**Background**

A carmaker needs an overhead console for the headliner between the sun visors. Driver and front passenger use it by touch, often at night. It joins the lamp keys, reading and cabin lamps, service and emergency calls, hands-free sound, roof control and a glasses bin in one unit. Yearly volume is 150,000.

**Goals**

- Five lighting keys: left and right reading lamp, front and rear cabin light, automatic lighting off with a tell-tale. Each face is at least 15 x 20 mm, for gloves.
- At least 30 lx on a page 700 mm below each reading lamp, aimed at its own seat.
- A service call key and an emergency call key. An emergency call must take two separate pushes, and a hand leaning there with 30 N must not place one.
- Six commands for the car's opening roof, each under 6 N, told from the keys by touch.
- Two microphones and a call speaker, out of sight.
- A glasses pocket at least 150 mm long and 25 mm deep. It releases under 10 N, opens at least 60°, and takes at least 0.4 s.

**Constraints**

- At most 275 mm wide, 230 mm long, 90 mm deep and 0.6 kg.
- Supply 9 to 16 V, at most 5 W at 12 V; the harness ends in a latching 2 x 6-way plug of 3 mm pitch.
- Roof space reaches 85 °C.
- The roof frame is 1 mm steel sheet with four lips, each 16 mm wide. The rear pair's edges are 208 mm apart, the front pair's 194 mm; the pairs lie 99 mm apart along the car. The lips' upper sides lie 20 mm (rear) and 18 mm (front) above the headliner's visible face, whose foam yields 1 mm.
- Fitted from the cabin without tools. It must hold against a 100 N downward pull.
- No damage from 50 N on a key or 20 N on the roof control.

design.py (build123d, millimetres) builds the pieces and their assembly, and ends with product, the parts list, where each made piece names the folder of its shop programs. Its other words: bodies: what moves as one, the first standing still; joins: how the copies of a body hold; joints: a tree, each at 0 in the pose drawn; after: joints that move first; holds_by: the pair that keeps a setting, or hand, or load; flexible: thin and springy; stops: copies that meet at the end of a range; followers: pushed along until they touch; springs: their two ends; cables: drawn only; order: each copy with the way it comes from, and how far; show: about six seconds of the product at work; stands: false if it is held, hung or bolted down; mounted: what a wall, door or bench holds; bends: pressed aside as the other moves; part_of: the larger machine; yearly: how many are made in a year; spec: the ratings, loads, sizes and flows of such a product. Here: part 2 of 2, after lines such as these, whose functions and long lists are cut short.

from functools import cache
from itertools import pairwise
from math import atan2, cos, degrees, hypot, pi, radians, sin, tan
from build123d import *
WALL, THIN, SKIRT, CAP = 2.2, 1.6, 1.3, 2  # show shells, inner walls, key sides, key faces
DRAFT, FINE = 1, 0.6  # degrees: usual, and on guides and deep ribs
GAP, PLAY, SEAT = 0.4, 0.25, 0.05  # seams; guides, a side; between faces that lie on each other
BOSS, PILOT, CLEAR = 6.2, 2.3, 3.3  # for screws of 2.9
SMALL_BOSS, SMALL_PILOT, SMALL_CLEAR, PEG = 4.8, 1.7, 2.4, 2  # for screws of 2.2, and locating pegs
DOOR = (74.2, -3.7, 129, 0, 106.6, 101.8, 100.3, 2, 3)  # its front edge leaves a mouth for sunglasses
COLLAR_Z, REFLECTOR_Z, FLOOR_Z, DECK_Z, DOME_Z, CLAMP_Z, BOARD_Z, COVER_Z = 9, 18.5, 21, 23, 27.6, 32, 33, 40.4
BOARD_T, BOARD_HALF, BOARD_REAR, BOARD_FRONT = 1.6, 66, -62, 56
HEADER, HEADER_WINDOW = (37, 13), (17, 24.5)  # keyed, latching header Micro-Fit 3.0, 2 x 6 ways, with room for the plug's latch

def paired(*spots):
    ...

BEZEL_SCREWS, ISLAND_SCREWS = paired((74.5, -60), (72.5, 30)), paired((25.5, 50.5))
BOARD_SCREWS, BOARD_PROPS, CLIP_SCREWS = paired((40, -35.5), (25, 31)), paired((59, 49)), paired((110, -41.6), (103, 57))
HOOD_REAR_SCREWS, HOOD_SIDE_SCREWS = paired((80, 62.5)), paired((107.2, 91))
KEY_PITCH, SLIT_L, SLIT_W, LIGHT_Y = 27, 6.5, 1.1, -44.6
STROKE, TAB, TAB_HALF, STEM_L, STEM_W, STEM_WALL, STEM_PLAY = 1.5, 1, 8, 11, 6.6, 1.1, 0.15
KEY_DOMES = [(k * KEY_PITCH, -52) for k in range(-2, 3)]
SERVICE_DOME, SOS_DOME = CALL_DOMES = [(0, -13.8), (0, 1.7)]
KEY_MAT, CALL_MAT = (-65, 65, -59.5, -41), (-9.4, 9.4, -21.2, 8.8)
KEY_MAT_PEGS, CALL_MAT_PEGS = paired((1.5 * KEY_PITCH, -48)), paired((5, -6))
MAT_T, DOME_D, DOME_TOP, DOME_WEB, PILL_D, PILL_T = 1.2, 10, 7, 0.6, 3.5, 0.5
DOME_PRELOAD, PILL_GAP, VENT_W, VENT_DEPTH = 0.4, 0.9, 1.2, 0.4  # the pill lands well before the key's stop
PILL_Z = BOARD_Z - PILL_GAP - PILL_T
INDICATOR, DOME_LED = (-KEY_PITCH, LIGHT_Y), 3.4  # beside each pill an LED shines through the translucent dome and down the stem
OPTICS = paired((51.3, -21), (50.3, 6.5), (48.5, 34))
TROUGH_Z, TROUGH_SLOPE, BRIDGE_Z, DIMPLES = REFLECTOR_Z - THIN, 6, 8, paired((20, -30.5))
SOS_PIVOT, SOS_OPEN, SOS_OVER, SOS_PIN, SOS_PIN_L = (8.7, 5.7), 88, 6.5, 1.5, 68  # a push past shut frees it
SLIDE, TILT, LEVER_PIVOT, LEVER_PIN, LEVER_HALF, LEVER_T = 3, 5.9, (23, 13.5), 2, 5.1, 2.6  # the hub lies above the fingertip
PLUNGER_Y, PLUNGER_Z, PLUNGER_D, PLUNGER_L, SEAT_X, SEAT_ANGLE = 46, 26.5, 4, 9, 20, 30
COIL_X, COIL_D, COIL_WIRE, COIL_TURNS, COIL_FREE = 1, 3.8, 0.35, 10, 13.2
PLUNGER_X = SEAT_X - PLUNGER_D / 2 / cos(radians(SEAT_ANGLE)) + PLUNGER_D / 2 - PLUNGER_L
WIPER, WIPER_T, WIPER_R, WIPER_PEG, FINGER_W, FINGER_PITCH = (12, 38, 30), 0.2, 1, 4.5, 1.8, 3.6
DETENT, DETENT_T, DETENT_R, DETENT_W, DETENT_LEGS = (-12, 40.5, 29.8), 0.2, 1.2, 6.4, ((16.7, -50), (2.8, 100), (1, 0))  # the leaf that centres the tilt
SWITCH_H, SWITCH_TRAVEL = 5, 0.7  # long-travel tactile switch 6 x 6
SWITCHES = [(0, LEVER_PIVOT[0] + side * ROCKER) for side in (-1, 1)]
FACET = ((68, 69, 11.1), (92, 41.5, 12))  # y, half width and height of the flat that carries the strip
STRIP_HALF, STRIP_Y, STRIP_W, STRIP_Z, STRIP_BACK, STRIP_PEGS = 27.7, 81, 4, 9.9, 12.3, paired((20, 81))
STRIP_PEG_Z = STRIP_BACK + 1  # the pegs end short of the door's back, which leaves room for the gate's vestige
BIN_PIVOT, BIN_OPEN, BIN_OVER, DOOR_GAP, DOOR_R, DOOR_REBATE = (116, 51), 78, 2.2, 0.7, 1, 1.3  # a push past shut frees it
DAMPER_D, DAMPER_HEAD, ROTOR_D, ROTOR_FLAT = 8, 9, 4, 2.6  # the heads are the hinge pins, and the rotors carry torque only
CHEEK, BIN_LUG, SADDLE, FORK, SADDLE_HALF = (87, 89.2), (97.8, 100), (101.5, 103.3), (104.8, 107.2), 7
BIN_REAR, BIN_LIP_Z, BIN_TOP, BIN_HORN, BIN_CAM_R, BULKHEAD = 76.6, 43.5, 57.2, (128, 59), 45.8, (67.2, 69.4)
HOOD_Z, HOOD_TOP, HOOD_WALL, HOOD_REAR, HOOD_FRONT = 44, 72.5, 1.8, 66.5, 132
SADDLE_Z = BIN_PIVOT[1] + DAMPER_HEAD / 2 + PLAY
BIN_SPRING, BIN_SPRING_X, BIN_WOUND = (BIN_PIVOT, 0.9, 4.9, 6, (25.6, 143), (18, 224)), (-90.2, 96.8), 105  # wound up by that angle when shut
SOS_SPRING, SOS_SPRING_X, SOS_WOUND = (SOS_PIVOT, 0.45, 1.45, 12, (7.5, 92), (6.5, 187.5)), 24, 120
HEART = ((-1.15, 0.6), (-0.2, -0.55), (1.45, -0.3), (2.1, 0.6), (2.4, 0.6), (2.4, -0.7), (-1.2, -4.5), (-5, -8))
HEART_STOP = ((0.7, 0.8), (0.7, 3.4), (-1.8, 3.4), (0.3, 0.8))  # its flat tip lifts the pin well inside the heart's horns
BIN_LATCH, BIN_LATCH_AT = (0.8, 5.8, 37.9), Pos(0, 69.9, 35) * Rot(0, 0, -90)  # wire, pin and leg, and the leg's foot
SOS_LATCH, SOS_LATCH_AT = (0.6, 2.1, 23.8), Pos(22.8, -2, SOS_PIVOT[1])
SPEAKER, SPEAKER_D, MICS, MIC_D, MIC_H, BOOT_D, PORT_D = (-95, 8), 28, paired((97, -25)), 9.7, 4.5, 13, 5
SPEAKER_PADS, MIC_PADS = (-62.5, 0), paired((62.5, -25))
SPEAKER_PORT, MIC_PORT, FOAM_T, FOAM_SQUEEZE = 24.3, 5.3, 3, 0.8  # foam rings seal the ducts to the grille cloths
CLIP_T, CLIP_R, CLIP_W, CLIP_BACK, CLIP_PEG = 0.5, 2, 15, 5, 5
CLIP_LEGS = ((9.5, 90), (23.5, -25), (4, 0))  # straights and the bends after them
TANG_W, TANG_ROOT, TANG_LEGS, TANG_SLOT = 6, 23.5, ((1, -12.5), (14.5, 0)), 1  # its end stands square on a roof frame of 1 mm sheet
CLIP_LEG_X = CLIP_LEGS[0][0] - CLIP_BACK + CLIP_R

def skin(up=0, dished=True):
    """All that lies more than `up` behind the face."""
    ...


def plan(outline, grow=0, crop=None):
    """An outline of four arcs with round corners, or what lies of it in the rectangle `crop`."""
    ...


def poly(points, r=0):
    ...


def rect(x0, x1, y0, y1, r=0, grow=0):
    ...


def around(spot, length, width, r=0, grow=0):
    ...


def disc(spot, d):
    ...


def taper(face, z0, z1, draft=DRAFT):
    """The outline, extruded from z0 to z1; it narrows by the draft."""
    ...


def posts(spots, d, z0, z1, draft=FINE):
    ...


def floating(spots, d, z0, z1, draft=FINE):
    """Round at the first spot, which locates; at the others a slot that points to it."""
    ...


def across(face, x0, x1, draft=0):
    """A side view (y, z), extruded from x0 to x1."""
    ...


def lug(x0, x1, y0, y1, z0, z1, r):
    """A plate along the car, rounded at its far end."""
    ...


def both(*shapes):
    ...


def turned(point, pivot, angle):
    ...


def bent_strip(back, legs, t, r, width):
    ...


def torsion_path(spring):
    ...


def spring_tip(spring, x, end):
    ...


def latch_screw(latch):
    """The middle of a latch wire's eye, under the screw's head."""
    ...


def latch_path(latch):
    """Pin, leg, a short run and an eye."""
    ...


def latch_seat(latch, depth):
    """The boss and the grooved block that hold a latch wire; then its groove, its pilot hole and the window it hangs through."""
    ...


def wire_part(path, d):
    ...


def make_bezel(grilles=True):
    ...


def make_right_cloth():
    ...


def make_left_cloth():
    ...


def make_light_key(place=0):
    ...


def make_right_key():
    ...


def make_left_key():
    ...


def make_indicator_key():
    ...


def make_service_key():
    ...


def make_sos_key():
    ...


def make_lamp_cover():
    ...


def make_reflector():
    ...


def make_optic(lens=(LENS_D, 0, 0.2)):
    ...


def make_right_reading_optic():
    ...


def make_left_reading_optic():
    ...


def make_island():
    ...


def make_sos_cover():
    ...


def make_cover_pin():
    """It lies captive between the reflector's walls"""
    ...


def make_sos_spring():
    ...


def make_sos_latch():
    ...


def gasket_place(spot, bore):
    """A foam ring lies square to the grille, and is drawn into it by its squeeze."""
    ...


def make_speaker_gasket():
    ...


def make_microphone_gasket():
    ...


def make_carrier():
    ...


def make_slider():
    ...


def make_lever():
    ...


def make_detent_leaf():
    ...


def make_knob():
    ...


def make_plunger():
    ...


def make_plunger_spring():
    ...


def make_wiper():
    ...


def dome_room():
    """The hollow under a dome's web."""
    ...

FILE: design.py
def mat(outline, domes, holes):
    web = DOME_WEB * 2 ** 0.5 - 0.3
    with BuildPart(mode=Mode.PRIVATE) as dome:
        with BuildSketch(Plane.XZ):
            add(poly([(0, CLAMP_Z), (DOME_D / 2 + web, CLAMP_Z), (DOME_D / 2 + web, BOARD_Z - MAT_T), (DOME_TOP / 2, DOME_Z + 1.7), (DOME_TOP / 2, DOME_Z - DOME_PRELOAD), (0, DOME_Z - DOME_PRELOAD)]))
        revolve(axis=Axis.Z)
    with BuildPart() as sheet:
        add(taper(rect(*outline, 1), BOARD_Z - MAT_T, BOARD_Z, 0))
        add([Pos(*spot) * dome.part for spot in domes])
        add([Pos(*spot) * dome_room() for spot in domes] + [taper(disc(spot, d), DOME_Z, BOARD_Z, 0) for spot, d in holes], mode=Mode.SUBTRACT)
        (x0, y0), (x1, y1) = domes[0], domes[-1]
        add(taper(rect(x0, x1, y0, y1, grow=VENT_W / 2), BOARD_Z - VENT_DEPTH, BOARD_Z, 0), mode=Mode.SUBTRACT)  # a pressed dome's air goes to the others
    return sheet.part

def make_key_mat():
    return mat(KEY_MAT, KEY_DOMES, [*((spot, PEG + 0.1) for spot in KEY_MAT_PEGS), (INDICATOR, 3)])


def make_call_mat():
    return mat(CALL_MAT, CALL_DOMES, [(spot, PEG + 0.1) for spot in CALL_MAT_PEGS])


def make_pill():
    with BuildPart() as pill:
        Cylinder(PILL_D / 2, PILL_T, align=(Align.CENTER, Align.CENTER, Align.MIN))
    return pill.part


def make_board():
    with BuildPart() as board:
        with BuildSketch():
            add(rect(-BOARD_HALF, BOARD_HALF, BOARD_REAR, BOARD_FRONT, 3))
            add([disc(spot, 3.2) for spot in BOARD_SCREWS], mode=Mode.SUBTRACT)
        extrude(amount=BOARD_T)
    return board.part


def cover_outline(grow):
    return rect(-BOARD_HALF, BOARD_HALF, BOARD_REAR, BOARD_FRONT, 3 + grow, 0.6 + grow)


def make_rear_cover():
    back, roof = BOARD_Z + BOARD_T, COVER_Z - HOOD_WALL
    with BuildPart() as cover:
        add(taper(cover_outline(HOOD_WALL), BOARD_Z - 0.5, COVER_Z))
        fillet(cover.edges().group_by(Axis.Z)[-1], 2)
        add(taper(cover_outline(0), BOARD_Z - 0.5, roof), mode=Mode.SUBTRACT)
        add(posts(BOARD_SCREWS, 7, roof, back, DRAFT) + posts(KEY_DOMES + CALL_DOMES + SWITCHES, 2.4, roof, back, DRAFT))  # props behind the keys
        add(posts(BOARD_SCREWS, CLEAR, back, COVER_Z, 0) + [taper(around(HEADER, *HEADER_WINDOW, 1), roof, COVER_Z, 0)], mode=Mode.SUBTRACT)
    return cover.part


def make_boot():
    with BuildPart() as boot:
        add(taper(disc((0, 0), BOOT_D), 0, MIC_H + 1, 0))
        add(posts([(0, 0)], MIC_D - 0.5, 1, MIC_H + 1, 0) + posts([(0, 0)], PORT_D, 0, 1, 0), mode=Mode.SUBTRACT)
    return boot.part


def door_flat(up):
    """The hollow in the door's face, with a flat floor, that ends the dish."""
    flats = [Plane.XZ.offset(-y) * poly([(-half - 19, z + up - 12), (half + 19, z + up - 12), (half, z + up), (-half, z + up)]) for y, half, z in FACET]
    return Solid.make_loft([f.fillet_2d(10, f.vertices().group_by(Axis.Z)[-1]).outer_wire() for f in flats])


@cache
def door_skin(up):
    return skin(up, False) - door_flat(up)


def door_edge(door, y):
    """The door's outer edge at its rear or its front."""
    return door.faces().sort_by_distance((0, y, 65))[0].edges().sort_by_distance((0, y, 0))[0]


def bin_bores(tight=0.1):
    keyed = disc(BIN_PIVOT, DAMPER_D - tight) & around((BIN_PIVOT[0], BIN_PIVOT[1] - 0.6), 10, DAMPER_D)
    return both(across(keyed.face(), CHEEK[0] - 0.1, 115))


def strip_outline(grow=0, end_play=0):
    return around((0, STRIP_Y), 2 * (STRIP_HALF + end_play), STRIP_W, STRIP_W / 2 - 0.1 + grow, grow)

def make_bin():
    y, d, pin_z = BIN_PIVOT[0], BIN_LATCH[0], BIN_LATCH_AT.position.Z
    with BuildPart() as door:
        add(taper(plan(DOOR, -DOOR_GAP / 2), 0, 70, 0) & skin(0, False))
        fillet(door_edge(door, DOOR[2]), DOOR_R)  # it runs all round
        add(door_flat(0), mode=Mode.SUBTRACT)
        fillet(door_edge(door, DOOR[0]), DOOR_R)
        add(door_skin(WALL), mode=Mode.SUBTRACT)
        with BuildPart():  # cradle, hinge lugs and the springs' seats
            add([lug(1 - CHEEK[1], CHEEK[1] - 1, BIN_REAR, BIN_REAR + 2, 7, BIN_LIP_Z, 0.6), *both(lug(*CHEEK, BIN_REAR - 0.1, y + 6.2, 7, BIN_TOP, 5.5))])
            add(both(lug(*BIN_LUG, y - 6.2, y + 6.2, 30, BIN_TOP, 5.5), taper(rect(CHEEK[0] + 0.2, CHEEK[1] - 0.2, y + 1, BIN_HORN[0]), BIN_HORN[1], 38, -FINE)))  # the horns meet the open stops
            for tip in (spring_tip(BIN_SPRING, x, 1) for x in BIN_SPRING_X):
                add([taper(around((tip.X, tip.Y), 1.5, 4.5), 24, tip.Z - 0.3, FINE), taper(around((tip.X, tip.Y), 4.4, 1.4), 24, tip.Z + 1.5, FINE)])
                add(taper(around((tip.X, tip.Y), 1.3, 3), tip.Z - 0.3, tip.Z + 2, 0), mode=Mode.SUBTRACT)
            add(door_skin(WALL / 2), mode=Mode.INTERSECT)
        for points in (HEART, HEART_STOP):  # the heart cam, in the middle of the cradle's back
            add(Plane.XZ.offset(-BIN_REAR) * taper(poly([(-u * d, pin_z - v * d) for u, v in points]), -0.6, 7, 0.5) & across(disc(BIN_PIVOT, 2 * BIN_CAM_R), -10, 10))
        add([*bin_bores(), taper(strip_outline(SEAT, PLAY), 5, STRIP_BACK + SEAT, 0), *floating(STRIP_PEGS, PEG + 0.1, STRIP_BACK, 16, 0)], mode=Mode.SUBTRACT)
    return door.part


def make_bright_strip():
    with BuildPart() as strip:
        add(taper(strip_outline(), STRIP_BACK, STRIP_Z, 2))
        fillet(strip.edges().group_by(Axis.Z)[0], 1.4)
        add(posts(STRIP_PEGS, PEG, STRIP_BACK, STRIP_PEG_Z, 0))
    return strip.part


def make_bin_latch():
    return wire_part(latch_path(BIN_LATCH), BIN_LATCH[0])


def make_bin_spring():
    return wire_part(torsion_path(BIN_SPRING), BIN_SPRING[1])


def hood_outline(grow):
    half = SADDLE[1] - HOOD_WALL + 0.1
    return rect(-half, half, HOOD_REAR + HOOD_WALL, HOOD_FRONT - HOOD_WALL, 1.5 + grow, grow)


def hood_trim():
    """Below the housing's rim, which steps up to shut the saddles and rises with the bezel at the front."""
    rear, front = BIN_PIVOT[0] - SADDLE_HALF, BIN_PIVOT[0] + SADDLE_HALF
    rim = [(HOOD_FRONT + 0.5, HOOD_TOP - 3), (front + 0.5, SADDLE_Z), (rear - 0.2, SADDLE_Z), (rear - 1.4, HOOD_Z)]
    return across(poly([(40, 20), (150, 20), (150, HOOD_TOP - 3), *rim, (40, HOOD_Z)]), -140, 140)


def make_bin_housing():
    roof, stop, pushed = HOOD_TOP - HOOD_WALL, turned(BIN_HORN, BIN_PIVOT, BIN_OPEN), turned((BIN_REAR + 5.7, BIN_TOP), BIN_PIVOT, -BIN_OVER)
    seat, seat_cuts = latch_seat(BIN_LATCH, 7.5)
    with BuildPart() as hood:
        add(taper(hood_outline(HOOD_WALL), HOOD_Z, HOOD_TOP))
        fillet(hood.edges().group_by(Axis.Z)[-1], 2)
        for spots, (dx, dy) in ((HOOD_SIDE_SCREWS[1:], (-1.2, 0)), (HOOD_REAR_SCREWS[1:], (0, 1.2))):
            add(both(*(taper(around((x + dx, y + dy), 9.5, 9.5, 2), HOOD_Z, HOOD_Z + 2) for x, y in spots)))
        add(taper(hood_outline(0), HOOD_Z, roof), mode=Mode.SUBTRACT)
        rib = taper(rect(CHEEK[0] + 0.1, CHEEK[1] - 0.1, 90, BIN_PIVOT[0]), roof, stop[1] - 4, FINE).split(Plane((0, *stop), z_dir=Vector(0, 0, 1).rotate(Axis.X, BIN_OPEN)))
        add(both(rib, taper(rect(*CHEEK, HOOD_REAR + 1, 92), roof, pushed[1])))  # the bin's stops
        for tip in (spring_tip(BIN_SPRING, x, 0) for x in BIN_SPRING_X):  # the springs' seats
            add([taper(around((tip.X + side * 1.7, tip.Y), HOOD_WALL, 5), roof, roof - 2) for side in (-1, 1)])
        add(both(taper(rect(11, 12.8, HOOD_REAR + 1, BIN_REAR - 3), roof, HOOD_Z + 1, FINE)) + [BIN_LATCH_AT * solid for solid in seat])  # ribs keep the glasses off the latch
        add([hood_trim(), *posts(HOOD_SIDE_SCREWS + HOOD_REAR_SCREWS, CLEAR, HOOD_Z, HOOD_Z + 2, 0), *(BIN_LATCH_AT * solid for solid in seat_cuts)], mode=Mode.SUBTRACT)
    return hood.part


def tang_window():
    """Where the slot round a roof clip's tang begins and ends, up the leg."""
    return TANG_ROOT - sum(length + radians(abs(angle)) * (CLIP_R + CLIP_T / 2) for length, angle in TANG_LEGS) - TANG_SLOT, TANG_ROOT - 0.4


def make_clip():
    half = TANG_W / 2 + TANG_SLOT
    with BuildPart() as clip:
        add(bent_strip(CLIP_BACK, CLIP_LEGS, CLIP_T, CLIP_R, CLIP_W))
        add(across(rect(-half, half, *tang_window()), CLIP_LEG_X - 1, CLIP_LEG_X + 1), mode=Mode.SUBTRACT)
        add(Pos(CLIP_LEG_X, 0, TANG_ROOT) * Rot(0, 90, 0) * bent_strip(0, TANG_LEGS, CLIP_T, CLIP_R, TANG_W))
        add(posts([(0, 0)], CLEAR, 0, CLIP_T, 0) + posts([(0, -CLIP_PEG), (0, CLIP_PEG)], PEG, 0, CLIP_T, 0), mode=Mode.SUBTRACT)
    return clip.part


# Bought parts
def make_screw(d, length):
    with BuildPart() as screw:
        with BuildSketch(Plane.XZ):
            add(poly([(0, -length), (0.1 * d, -length), (d / 2, 0.8 * d - length), (d / 2, 0), (0.95 * d, 0), (0.95 * d, 0.48 * d), (0.62 * d, 0.83 * d), (0, 0.83 * d)]))
        revolve(axis=Axis.Z)
        add([taper(around((0, 0), a * d, b * d), 0.83 * d, 0.4 * d, 0) for a, b in ((1, 0.22), (0.22, 1))], mode=Mode.SUBTRACT)
    return screw.part


def make_pin(d, length):
    """A grooved pin. Its three ridges bite into the plastic, and are not drawn"""
    with BuildPart() as pin:
        Cylinder(d / 2, length, align=(Align.CENTER, Align.CENTER, Align.MAX))
        chamfer(pin.edges().filter_by(GeomType.CIRCLE), 0.1 * d)
    return pin.part


def make_switch_body():
    with BuildPart() as body:
        add([taper(around((0, 0), 6, 6), 0, 3.5, 0), *(taper(around((0, y), 9, 0.7), 0, 0.3, 0) for y in (-2.25, 2.25))])
        add(posts([(0, 0)], 3.7, 2.7 - SWITCH_TRAVEL, 3.5, 0), mode=Mode.SUBTRACT)
    return body.part


def make_switch_button():
    with BuildPart() as button:
        add(posts([(0, 0)], 3.5, 2.7, SWITCH_H, 0))
        chamfer(button.edges().group_by(Axis.Z)[-1], 0.15)
    return button.part


def make_speaker():
    with BuildPart() as speaker:
        with BuildSketch(Plane.XZ):
            add(poly([(0, -1), (5, -1.9), (12, -0.5), (12, 0), (SPEAKER_D / 2, 0), (SPEAKER_D / 2, -1.1), (11.7, -1.1), (11.4, -3.1), (6.75, -3.1), (6.75, -5), (0, -5)]))
        revolve(axis=Axis.Z)
        add([taper(around((0, -8.9), 5, 3.6), -3.1, -3.7, 0), *posts(paired((1.35, -8.9)), 2, -3.7, -3.9, 0)])  # terminals
    return speaker.part


def make_microphone():
    with BuildPart() as capsule:
        add(posts([(0, 0)], MIC_D, 0, MIC_H, 0) + posts(paired((1.27, 0)), 1.8, 0, -0.2, 0))
    return capsule.part


def make_damper_body():
    keyed = disc((0, 0), DAMPER_D) & around((0, -0.6), 10, DAMPER_D)
    with BuildPart() as body:
        add([across(keyed.face(), CHEEK[0], BIN_LUG[1]), across(disc((0, 0), DAMPER_HEAD), BIN_LUG[1], SADDLE[1] + 0.5)])
        add(across(disc((0, 0), ROTOR_D + 0.1), BIN_LUG[1] - 8, SADDLE[1] + 0.5), mode=Mode.SUBTRACT)
    return body.part


def make_damper_rotor():
    with BuildPart() as rotor:
        add(across(disc((0, 0), ROTOR_D), BIN_LUG[1] - 8, FORK[0] - 0.1))
        add(across((disc((0, 0), ROTOR_D) & around((0, 0), ROTOR_FLAT, 6)).face(), FORK[0] - 0.1, FORK[1]))
    return rotor.part


if __name__ == "__main__":
    down, right, left = Rot(0, 180, 0), Rot(0, 90, 0), Rot(0, -90, 0)
    light_key, optic, pill, plunger, coil, boot, clip = make_light_key(), make_optic(), make_pill(), make_plunger(), make_plunger_spring(), make_boot(), make_clip()
    screw, long_screw, small_screw = make_screw(2.9, 9.5), make_screw(2.9, 16), make_screw(2.2, 6.5)
    switch_body, switch_button, microphone, gasket = make_switch_body(), make_switch_button(), make_microphone(), make_microphone_gasket()
    bin_spring, damper_body, damper_rotor = make_bin_spring(), make_damper_body(), make_damper_rotor()
    hinges = [Pos(0, *BIN_PIVOT) * Rot(0, 0, angle) for angle in (180, 0)]
    assembly = Compound(children=[
        Location() * make_bezel(),  # Bezel-1
        Location() * make_left_cloth(),  # Left cloth-1
        Location() * make_right_cloth(),  # Right cloth-1
        Location() * make_left_key(),  # Left key-1
        Pos(-KEY_PITCH, 0) * make_indicator_key(),  # Indicator key-1
        *[Pos(x, 0) * light_key for x in (0, KEY_PITCH)],  # Light key
        Location() * make_right_key(),  # Right key-1
        Location() * make_lamp_cover(),  # Lamp cover-1
        Location() * make_reflector(),  # Reflector-1
        Pos(*OPTICS[0], TROUGH_Z) * make_left_reading_optic(),  # Left reading optic-1
        Pos(*OPTICS[1], TROUGH_Z) * make_right_reading_optic(),  # Right reading optic-1
        *[Pos(*spot, TROUGH_Z) * optic for spot in OPTICS[2:]],  # Optic
        Location() * make_island(),  # Island-1
        Location() * make_service_key(),  # Service key-1
        Location() * make_sos_cover(),  # SOS cover-1
        Location() * make_sos_key(),  # SOS key-1
        Pos(SOS_SPRING_X, 0) * make_sos_spring(),  # SOS spring-1
        SOS_LATCH_AT * make_sos_latch(),  # SOS latch-1
        Pos(0, *SOS_PIVOT) * right * make_cover_pin(),  # Cover pin-1
        Location() * make_carrier(),  # Carrier-1
        Location() * make_slider(),  # Slider-1
        Location() * make_lever(),  # Lever-1
        Pos(8, *LEVER_PIVOT) * right * make_pin(LEVER_PIN, 16),  # Lever pin-1
        Location() * make_knob(),  # Roof knob-1
        *[Pos(side * PLUNGER_X, PLUNGER_Y, PLUNGER_Z) * way * plunger for side, way in ((-1, left), (1, right))],  # Plunger
        *[Pos(side * COIL_X, PLUNGER_Y, PLUNGER_Z) * way * coil for side, way in ((-1, left), (1, right))],  # Plunger spring
        Pos(*WIPER) * Rot(0, 0, -90) * make_wiper(),  # Wiper-1
        Pos(*DETENT) * Rot(0, 0, -90) * make_detent_leaf(),  # Detent leaf-1
        Location() * make_key_mat(),  # Key mat-1
        Location() * make_call_mat(),  # Call mat-1
        *[Pos(*spot, PILL_Z) * pill for spot in KEY_DOMES + CALL_DOMES],  # Contact pill
        Pos(0, 0, BOARD_Z + BOARD_T) * down * make_board(),  # Board-1
        *[Pos(*spot, BOARD_Z) * down * switch_body for spot in SWITCHES],  # Tactile switch body
        *[Pos(*spot, BOARD_Z) * down * switch_button for spot in SWITCHES],  # Tactile switch button
        Location() * make_rear_cover(),  # Rear cover-1
        Pos(*SPEAKER, DECK_Z) * down * make_speaker(),  # Speaker-1
        gasket_place(SPEAKER, SPEAKER_PORT) * make_speaker_gasket(),  # Speaker gasket-1
        *[gasket_place(spot, MIC_PORT) * gasket for spot in MICS],  # Microphone gasket
        *[Pos(*spot, DECK_Z) * boot for spot in MICS],  # Microphone boot
        *[Pos(*spot, DECK_Z + 1 + MIC_H) * Rot(0, 0, 90) * down * microphone for spot in MICS],  # Microphone
        Location() * make_bin(),  # Bin-1
        Location() * make_bright_strip(),  # Bright strip-1
        BIN_LATCH_AT * make_bin_latch(),  # Bin latch-1
        *[Pos(x, 0) * bin_spring for x in BIN_SPRING_X],  # Bin spring
        *[place * damper_body for place in hinges],  # Damper body
        *[place * damper_rotor for place in hinges],  # Damper rotor
        Location() * make_bin_housing(),  # Bin housing-1
        *[Pos(x, y, DECK_Z) * Rot(0, 0, 180 * (x > 0)) * clip for x, y in CLIP_SCREWS],  # Roof clip
        *[Pos(*spot, DECK_Z) * screw for spot in BEZEL_SCREWS + ISLAND_SCREWS],  # Screw
        *[Pos(*spot, HOOD_Z + 2) * screw for spot in HOOD_SIDE_SCREWS + HOOD_REAR_SCREWS],  # Screw
        *[Pos(*spot, DECK_Z + CLIP_T) * screw for spot in CLIP_SCREWS],  # Screw
        *[Pos(*spot, COVER_Z) * long_screw for spot in BOARD_SCREWS],  # Cover screw
        SOS_LATCH_AT * Pos(latch_screw(SOS_LATCH)) * small_screw,  # Small screw-1
        Pos(*WIPER) * Pos(0, 0, WIPER_T) * small_screw,  # Small screw-2
        Pos(*DETENT) * Pos(0, 0, DETENT_T) * small_screw,  # Small screw-3
        BIN_LATCH_AT * Pos(latch_screw(BIN_LATCH)) * small_screw,  # Small screw-4
    ])

BEIGE, BEIGE_PAINT, BLACK = "#b8aa88 plastic", "#b8aa88 paint", "black plastic"
SPRINGY = ("stainless spring steel 301", "stainless steel")
DAMPER = "rotary barrel damper 8 x 17 with a 9 mm bearing head, 20 N mm"
SWITCH = "long-travel tactile switch 6 x 6 x 5, surface mount, 5 N, 0.7 mm"
MADE = {
    "Bezel": ("PC-ABS", BEIGE), "Left cloth": ("fabric", "black"), "Right cloth": ("fabric", "black"),
    "Left key": ("PC", BEIGE_PAINT), "Indicator key": ("PC", BEIGE_PAINT), "Light key": ("PC", BEIGE_PAINT), "Right key": ("PC", BEIGE_PAINT),
    "Lamp cover": ("PC", "clear"), "Reflector": ("PC-ABS", "chrome"), "Optic": ("PC", "clear"), "Left reading optic": ("PC", "clear"), "Right reading optic": ("PC", "clear"),
    "Island": ("PC-ABS", BEIGE), "Service key": ("PC", BEIGE_PAINT), "SOS cover": ("PC", BEIGE_PAINT), "SOS key": ("PC", "#c0281e plastic"),
    "SOS spring": SPRINGY, "SOS latch": SPRINGY, "Cover pin": ("stainless steel 304", "stainless steel"), "Carrier": ("PC-ABS", BLACK), "Rear cover": ("PC-ABS", BLACK),
    "Slider": ("acetal (POM)", BLACK), "Lever": ("PA6-GF30", BLACK), "Roof knob": ("PC", BEIGE_PAINT), "Plunger": ("PA6", "white plastic"),
    "Plunger spring": ("stainless steel 304", "stainless steel"), "Wiper": ("phosphor bronze", "gold"), "Detent leaf": SPRINGY,
    "Key mat": ("silicone", "#d8d8d0 plastic"), "Call mat": ("silicone", "#d8d8d0 plastic"), "Board": ("FR4", "black"),
    "Microphone boot": ("rubber EPDM", "black rubber"), "Speaker gasket": ("foam", "black"), "Microphone gasket": ("foam", "black"),
    "Bin": ("PC-ABS", BEIGE), "Bright strip": ("ABS", "chrome"), "Bin latch": SPRINGY, "Bin spring": SPRINGY, "Bin housing": ("PC-ABS", BLACK), "Roof clip": SPRINGY,
}
FLEXIBLE = ("SOS spring", "SOS latch", "Wiper", "Detent leaf", "Bin latch", "Bin spring", "Roof clip")
LENSES = ["Left reading optic-1", "Right reading optic-1", "Optic-1", "Optic-2", "Optic-3", "Optic-4"]
GASKETS = ["Speaker gasket-1", "Microphone gasket-1", "Microphone gasket-2"]
LIGHT_KEYS = ["Left key-1", "Indicator key-1", "Light key-1", "Light key-2", "Right key-1"]
PUSHED = dict(zip(("left lamp", "lights off", "front light", "rear light", "right lamp", "service", "SOS"), [*LIGHT_KEYS, "Service key-1", "SOS key-1"]))
RESTS_ON = ["Bezel-1"] * 5 + ["Reflector-1", "Island-1"]
UP, DOWN, ALONG, ACROSS = [0, 0, 1], [0, 0, -1], [0, 1, 0], [1, 0, 0]


def copies(name, last, first=1):
    return [f"{name}-{k}" for k in range(first, last + 1)]


def put(names, way=UP, travel=70):
    return {"put": names if isinstance(names, list) else [names], "from": way, "travel": travel}


def lead(start, pad, finish):
    return {"d": 0.9, "finish": finish, "through": [["frame", list(start), [-start[0] / abs(start[0]), 0, 0.3]], ["frame", [*pad, BOARD_Z], UP]]}


product = {
    "name": "Car overhead console", "yearly": 150000, "part_of": "car", "stands": False, "mounted": copies("Roof clip", 4),
    "pieces": {
        **{name: {"folder": name.lower().replace(" ", "_"), "material": material, "finish": finish, **({"flexible": True} if name in FLEXIBLE else {})} for name, (material, finish) in MADE.items()},
        "Screw": {"bought": "TAPPING 2.9x9.5"}, "Cover screw": {"bought": "TAPPING 2.9x16"}, "Small screw": {"bought": "TAPPING 2.2x6.5"},
        "Lever pin": {"bought": "grooved pin ISO 8742 2 x 16, centre grooves", "material": "zinc steel", "finish": "zinc steel", "grams": 0.39},
        "Contact pill": {"bought": "carbon contact pill 3.5 x 0.5", "material": "conductive silicone", "finish": "black rubber", "grams": 0.006},
        "Tactile switch body": {"bought": SWITCH, "material": "pa6", "finish": BLACK, "grams": 0.25},
        "Tactile switch button": {"bought": SWITCH, "material": "pom", "finish": "grey plastic", "grams": 0.03},
        "Speaker": {"bought": "call speaker 28 x 5, 8 ohm, 0.5 W, solder pads", "material": "zinc steel", "finish": "zinc steel", "grams": 5.5},
        "Microphone": {"bought": "hands-free electret microphone 9.7 x 4.5, solder pads", "material": "aluminium", "finish": "aluminium", "grams": 0.6},
        "Damper body": {"bought": DAMPER, "material": "PC", "finish": "grey plastic", "grams": 0.9},
        "Damper rotor": {"bought": DAMPER, "material": "pom", "finish": "white plastic", "grams": 0.2},
    },

    "bodies": {
        "frame": ["Bezel-1"], **{name: [key] for name, key in PUSHED.items()}, "SOS cover": ["SOS cover-1"],
        "slider": ["Slider-1", "Wiper-1", "Detent leaf-1", *copies("Small screw", 3, 2), *copies("Plunger spring", 2)], "lever": ["Lever-1", "Lever pin-1", "Roof knob-1"],
        "left plunger": ["Plunger-1"], "right plunger": ["Plunger-2"], "rear button": ["Tactile switch button-1"], "front button": ["Tactile switch button-2"],
        "bin": ["Bin-1", "Bright strip-1", *copies("Damper body", 2)],
    },
    "joins": [
        ["Left cloth-1", "Bezel-1", "glue"], ["Right cloth-1", "Bezel-1", "glue"], ["Speaker-1", "Carrier-1", "glue"],
        *([gasket, "Carrier-1", "glue"] for gasket in GASKETS), *([optic, "Reflector-1", "weld"] for optic in LENSES),
        ["Lever pin-1", "Lever-1", "press"], ["Roof knob-1", "Lever-1", "snap"], ["Bright strip-1", "Bin-1", "glue"],
        *([damper, "Bin-1", "press"] for damper in copies("Damper body", 2)),  # a push fit, keyed by its flat and shut in between the lug and the bezel's fork
        *([pill, "Key mat-1" if k < 5 else "Call mat-1", "overmould"] for k, pill in enumerate(copies("Contact pill", 7))),
        *([body, "Board-1", "solder"] for body in copies("Tactile switch body", 2)),
        *([f"Microphone-{k}", f"Microphone boot-{k}", "press"] for k in (1, 2)), *([boot, "Carrier-1", "press"] for boot in copies("Microphone boot", 2)),
    ],
    "joints": [
        *({"name": name, "type": "slide", "on": "frame", "moves": name, "at": [*spot, FLOOR_Z], "axis": UP, "range": [0, STROKE],
           "holds_by": ["Key mat-1" if key in LIGHT_KEYS else "Call mat-1", key],  # the keys do not latch: each dome returns its key and holds it out
           **({"after": {"SOS cover": SOS_OPEN}} if name == "SOS" else {})}
          for (name, key), spot in zip(PUSHED.items(), KEY_DOMES + CALL_DOMES)),
        {"name": "SOS cover", "type": "hinge", "on": "frame", "moves": "SOS cover", "at": [0, *SOS_PIVOT], "axis": ACROSS, "range": [-SOS_OVER, SOS_OPEN], "holds_by": ["SOS latch-1", "SOS cover-1"]},
        {"name": "roof slide", "type": "slide", "on": "frame", "moves": "slider", "at": [0, PLUNGER_Y, PLUNGER_Z], "axis": ALONG, "range": [-SLIDE, SLIDE]},
        {"name": "roof tilt", "type": "hinge", "on": "slider", "moves": "lever", "at": [0, *LEVER_PIVOT], "axis": ACROSS, "range": [-TILT, TILT],  # to the clicks; a hard push bows the board until a gate foot bottoms
         "holds_by": ["Detent leaf-1", "Lever-1"]},
        *({"name": name, "type": "slide", "on": "slider", "moves": name, "at": [side * PLUNGER_X, PLUNGER_Y, PLUNGER_Z], "axis": [-side, 0, 0], "range": [0, 2.05]}
          for name, side in (("left plunger", -1), ("right plunger", 1))),
        *({"name": name, "type": "slide", "on": "frame", "moves": name, "at": [*spot, BOARD_Z - SWITCH_H], "axis": UP, "range": [0, SWITCH_TRAVEL]}
          for name, spot in zip(("rear button", "front button"), SWITCHES)),
        {"name": "bin", "type": "hinge", "on": "frame", "moves": "bin", "at": [0, *BIN_PIVOT], "axis": ACROSS, "range": [-BIN_OVER, BIN_OPEN], "holds_by": ["Bin latch-1", "Bin-1"]},
    ],
    "stops": [
        *({"joint": name, "at": 0, "between": [key, rest]} for (name, key), rest in zip(PUSHED.items(), RESTS_ON)),
        *({"joint": name, "at": STROKE, "between": [key, "Carrier-1"]} for name, key in PUSHED.items()),
        *({"joint": "SOS cover", "at": end, "between": ["SOS cover-1", "Island-1"]} for end in (-SOS_OVER, SOS_OPEN)),
        *({"joint": "roof slide", "at": end, "between": ["Slider-1", "Carrier-1"]} for end in (-SLIDE, SLIDE)),
        *({"joint": "roof tilt", "at": end, "between": ["Lever-1", button]} for end, button in zip((-TILT, TILT), copies("Tactile switch button", 2))),
        *({"joint": "bin", "at": end, "between": ["Bin-1", "Bin housing-1"]} for end in (-BIN_OVER, BIN_OPEN)),
    ],
    "followers": [
        *({"joint": name, "between": [plunger, "Carrier-1"], "toward": -1} for name, plunger in zip(("left plunger", "right plunger"), copies("Plunger", 2))),
        *({"joint": name, "between": [button, "Lever-1"], "toward": -1} for name, button in zip(("rear button", "front button"), copies("Tactile switch button", 2))),
    ],
    "bends": [*(["Key mat-1", key] for key in LIGHT_KEYS), ["Call mat-1", "Service key-1"], ["Call mat-1", "SOS key-1"],
              ["SOS latch-1", "SOS cover-1"], ["Bin latch-1", "Bin-1"], ["Wiper-1", "Board-1"], ["Detent leaf-1", "Lever-1"]],
    "springs": [
        *({"copy": coil, "from": ["slider", [side * COIL_X, PLUNGER_Y, PLUNGER_Z]], "to": [name, [side * PLUNGER_X, PLUNGER_Y, PLUNGER_Z]]}
          for coil, name, side in zip(copies("Plunger spring", 2), ("left plunger", "right plunger"), (-1, 1))),
        *({"copy": copy, "from": ["frame", list(spring_tip(spring, x, 0))], "to": [body, list(spring_tip(spring, x, 1))]}
          for copy, spring, x, body in (("Bin spring-1", BIN_SPRING, BIN_SPRING_X[0], "bin"), ("Bin spring-2", BIN_SPRING, BIN_SPRING_X[1], "bin"), ("SOS spring-1", SOS_SPRING, SOS_SPRING_X, "SOS cover"))),
    ],
    "cables": [
        *(lead((SPEAKER[0] + side * 1.35, SPEAKER[1] - 8.9, DECK_Z + 3.9), (SPEAKER_PADS[0], SPEAKER_PADS[1] - side * 1.8), finish) for side, finish in ((-1, "red plastic"), (1, BLACK))),
        *(lead((x, y + side * 1.27, DECK_Z + MIC_H + 1.2), (pad_x, pad_y + side * 1.8), finish) for (x, y), (pad_x, pad_y) in zip(MICS, MIC_PADS) for side, finish in ((1, "red plastic"), (-1, BLACK))),
    ],
    "order": [
        {"put": ["Bezel-1"]}, put(["Left cloth-1", "Right cloth-1"]), put("Lamp cover-1"),
        {"group": "lamps", "steps": [{"put": ["Reflector-1"]}, put(LENSES, DOWN)]}, put("@lamps"),
        *(put(key) for key in LIGHT_KEYS),
        {"group": "island", "steps": [{"put": ["Island-1"]}, put("SOS spring-1", DOWN), put("SOS cover-1", DOWN), put("Cover pin-1", ACROSS)]},
        put("@island"), put("Service key-1"), put("SOS key-1"),
        {"group": "carrier", "steps": [{"put": ["Carrier-1"]}, put(GASKETS, DOWN), put("SOS latch-1"), put("Small screw-1")]}, put("@carrier"), put(copies("Screw", 6)),
        {"group": "roof switch", "steps": [{"put": ["Slider-1"]}, put("Lever-1"), put("Lever pin-1", ACROSS), put(["Wiper-1", "Detent leaf-1"]), put(copies("Small screw", 3, 2)),
                                           put("Plunger spring-1", [-1, 0, 0]), put("Plunger-1", [-1, 0, 0]), put("Plunger spring-2", ACROSS), put("Plunger-2", ACROSS)]},
        put("@roof switch"),
        {"group": "key mat", "steps": [{"put": ["Key mat-1"]}, put(copies("Contact pill", 5))]}, put("@key mat"),  # the pills of both mats go in at moulding
        {"group": "call mat", "steps": [{"put": ["Call mat-1"]}, put(copies("Contact pill", 7, 6))]}, put("@call mat"),
        put(copies("Microphone boot", 2)), put(copies("Microphone", 2)), put("Speaker-1"),
        {"group": "board", "steps": [{"put": ["Board-1"]}, *(put([f"Tactile switch body-{k}", f"Tactile switch button-{k}"], DOWN) for k in (1, 2))]},
        put("@board"), put("Rear cover-1"), put(copies("Cover screw", 4)), put("Roof knob-1", DOWN),
        {"group": "bin", "steps": [{"put": ["Bin-1"]}, put("Bright strip-1", DOWN), put(copies("Bin spring", 2)),
                                   put(["Damper body-1", "Damper rotor-1"], [-1, 0, 0]), put(["Damper body-2", "Damper rotor-2"], ACROSS)]},
        put("@bin"), {"group": "housing", "steps": [{"put": ["Bin housing-1"]}, put("Bin latch-1"), put("Small screw-4")]}, put("@housing"),
        put(copies("Screw", 10, 7)), put(copies("Roof clip", 4)), put(copies("Screw", 14, 11)),
    ],
    "show": [
        {"move": {"front light": STROKE}, "seconds": 0.3}, {"move": {"front light": 0}, "light": True, "seconds": 0.6},
        *({"move": {joint: value}, "seconds": seconds} for joint, value, seconds in (
            ("roof slide", -SLIDE, 0.3), ("roof slide", SLIDE, 0.4), ("roof slide", 0, 0.2), ("roof tilt", TILT, 0.2), ("roof tilt", 0, 0.2),
            ("SOS cover", -SOS_OVER, 0.2), ("SOS cover", SOS_OPEN, 0.4), ("SOS", STROKE, 0.2), ("SOS", 0, 0.2), ("SOS cover", -SOS_OVER, 0.5), ("SOS cover", 0, 0.1),
            ("bin", -BIN_OVER, 0.2), ("bin", BIN_OPEN, 1.2), ("bin", -BIN_OVER, 0.8), ("bin", 0, 0.1))),
    ],
    "spec": {"volts": 12, "watts": 4, "size": [250, 208, 78], "grams": 540},
}
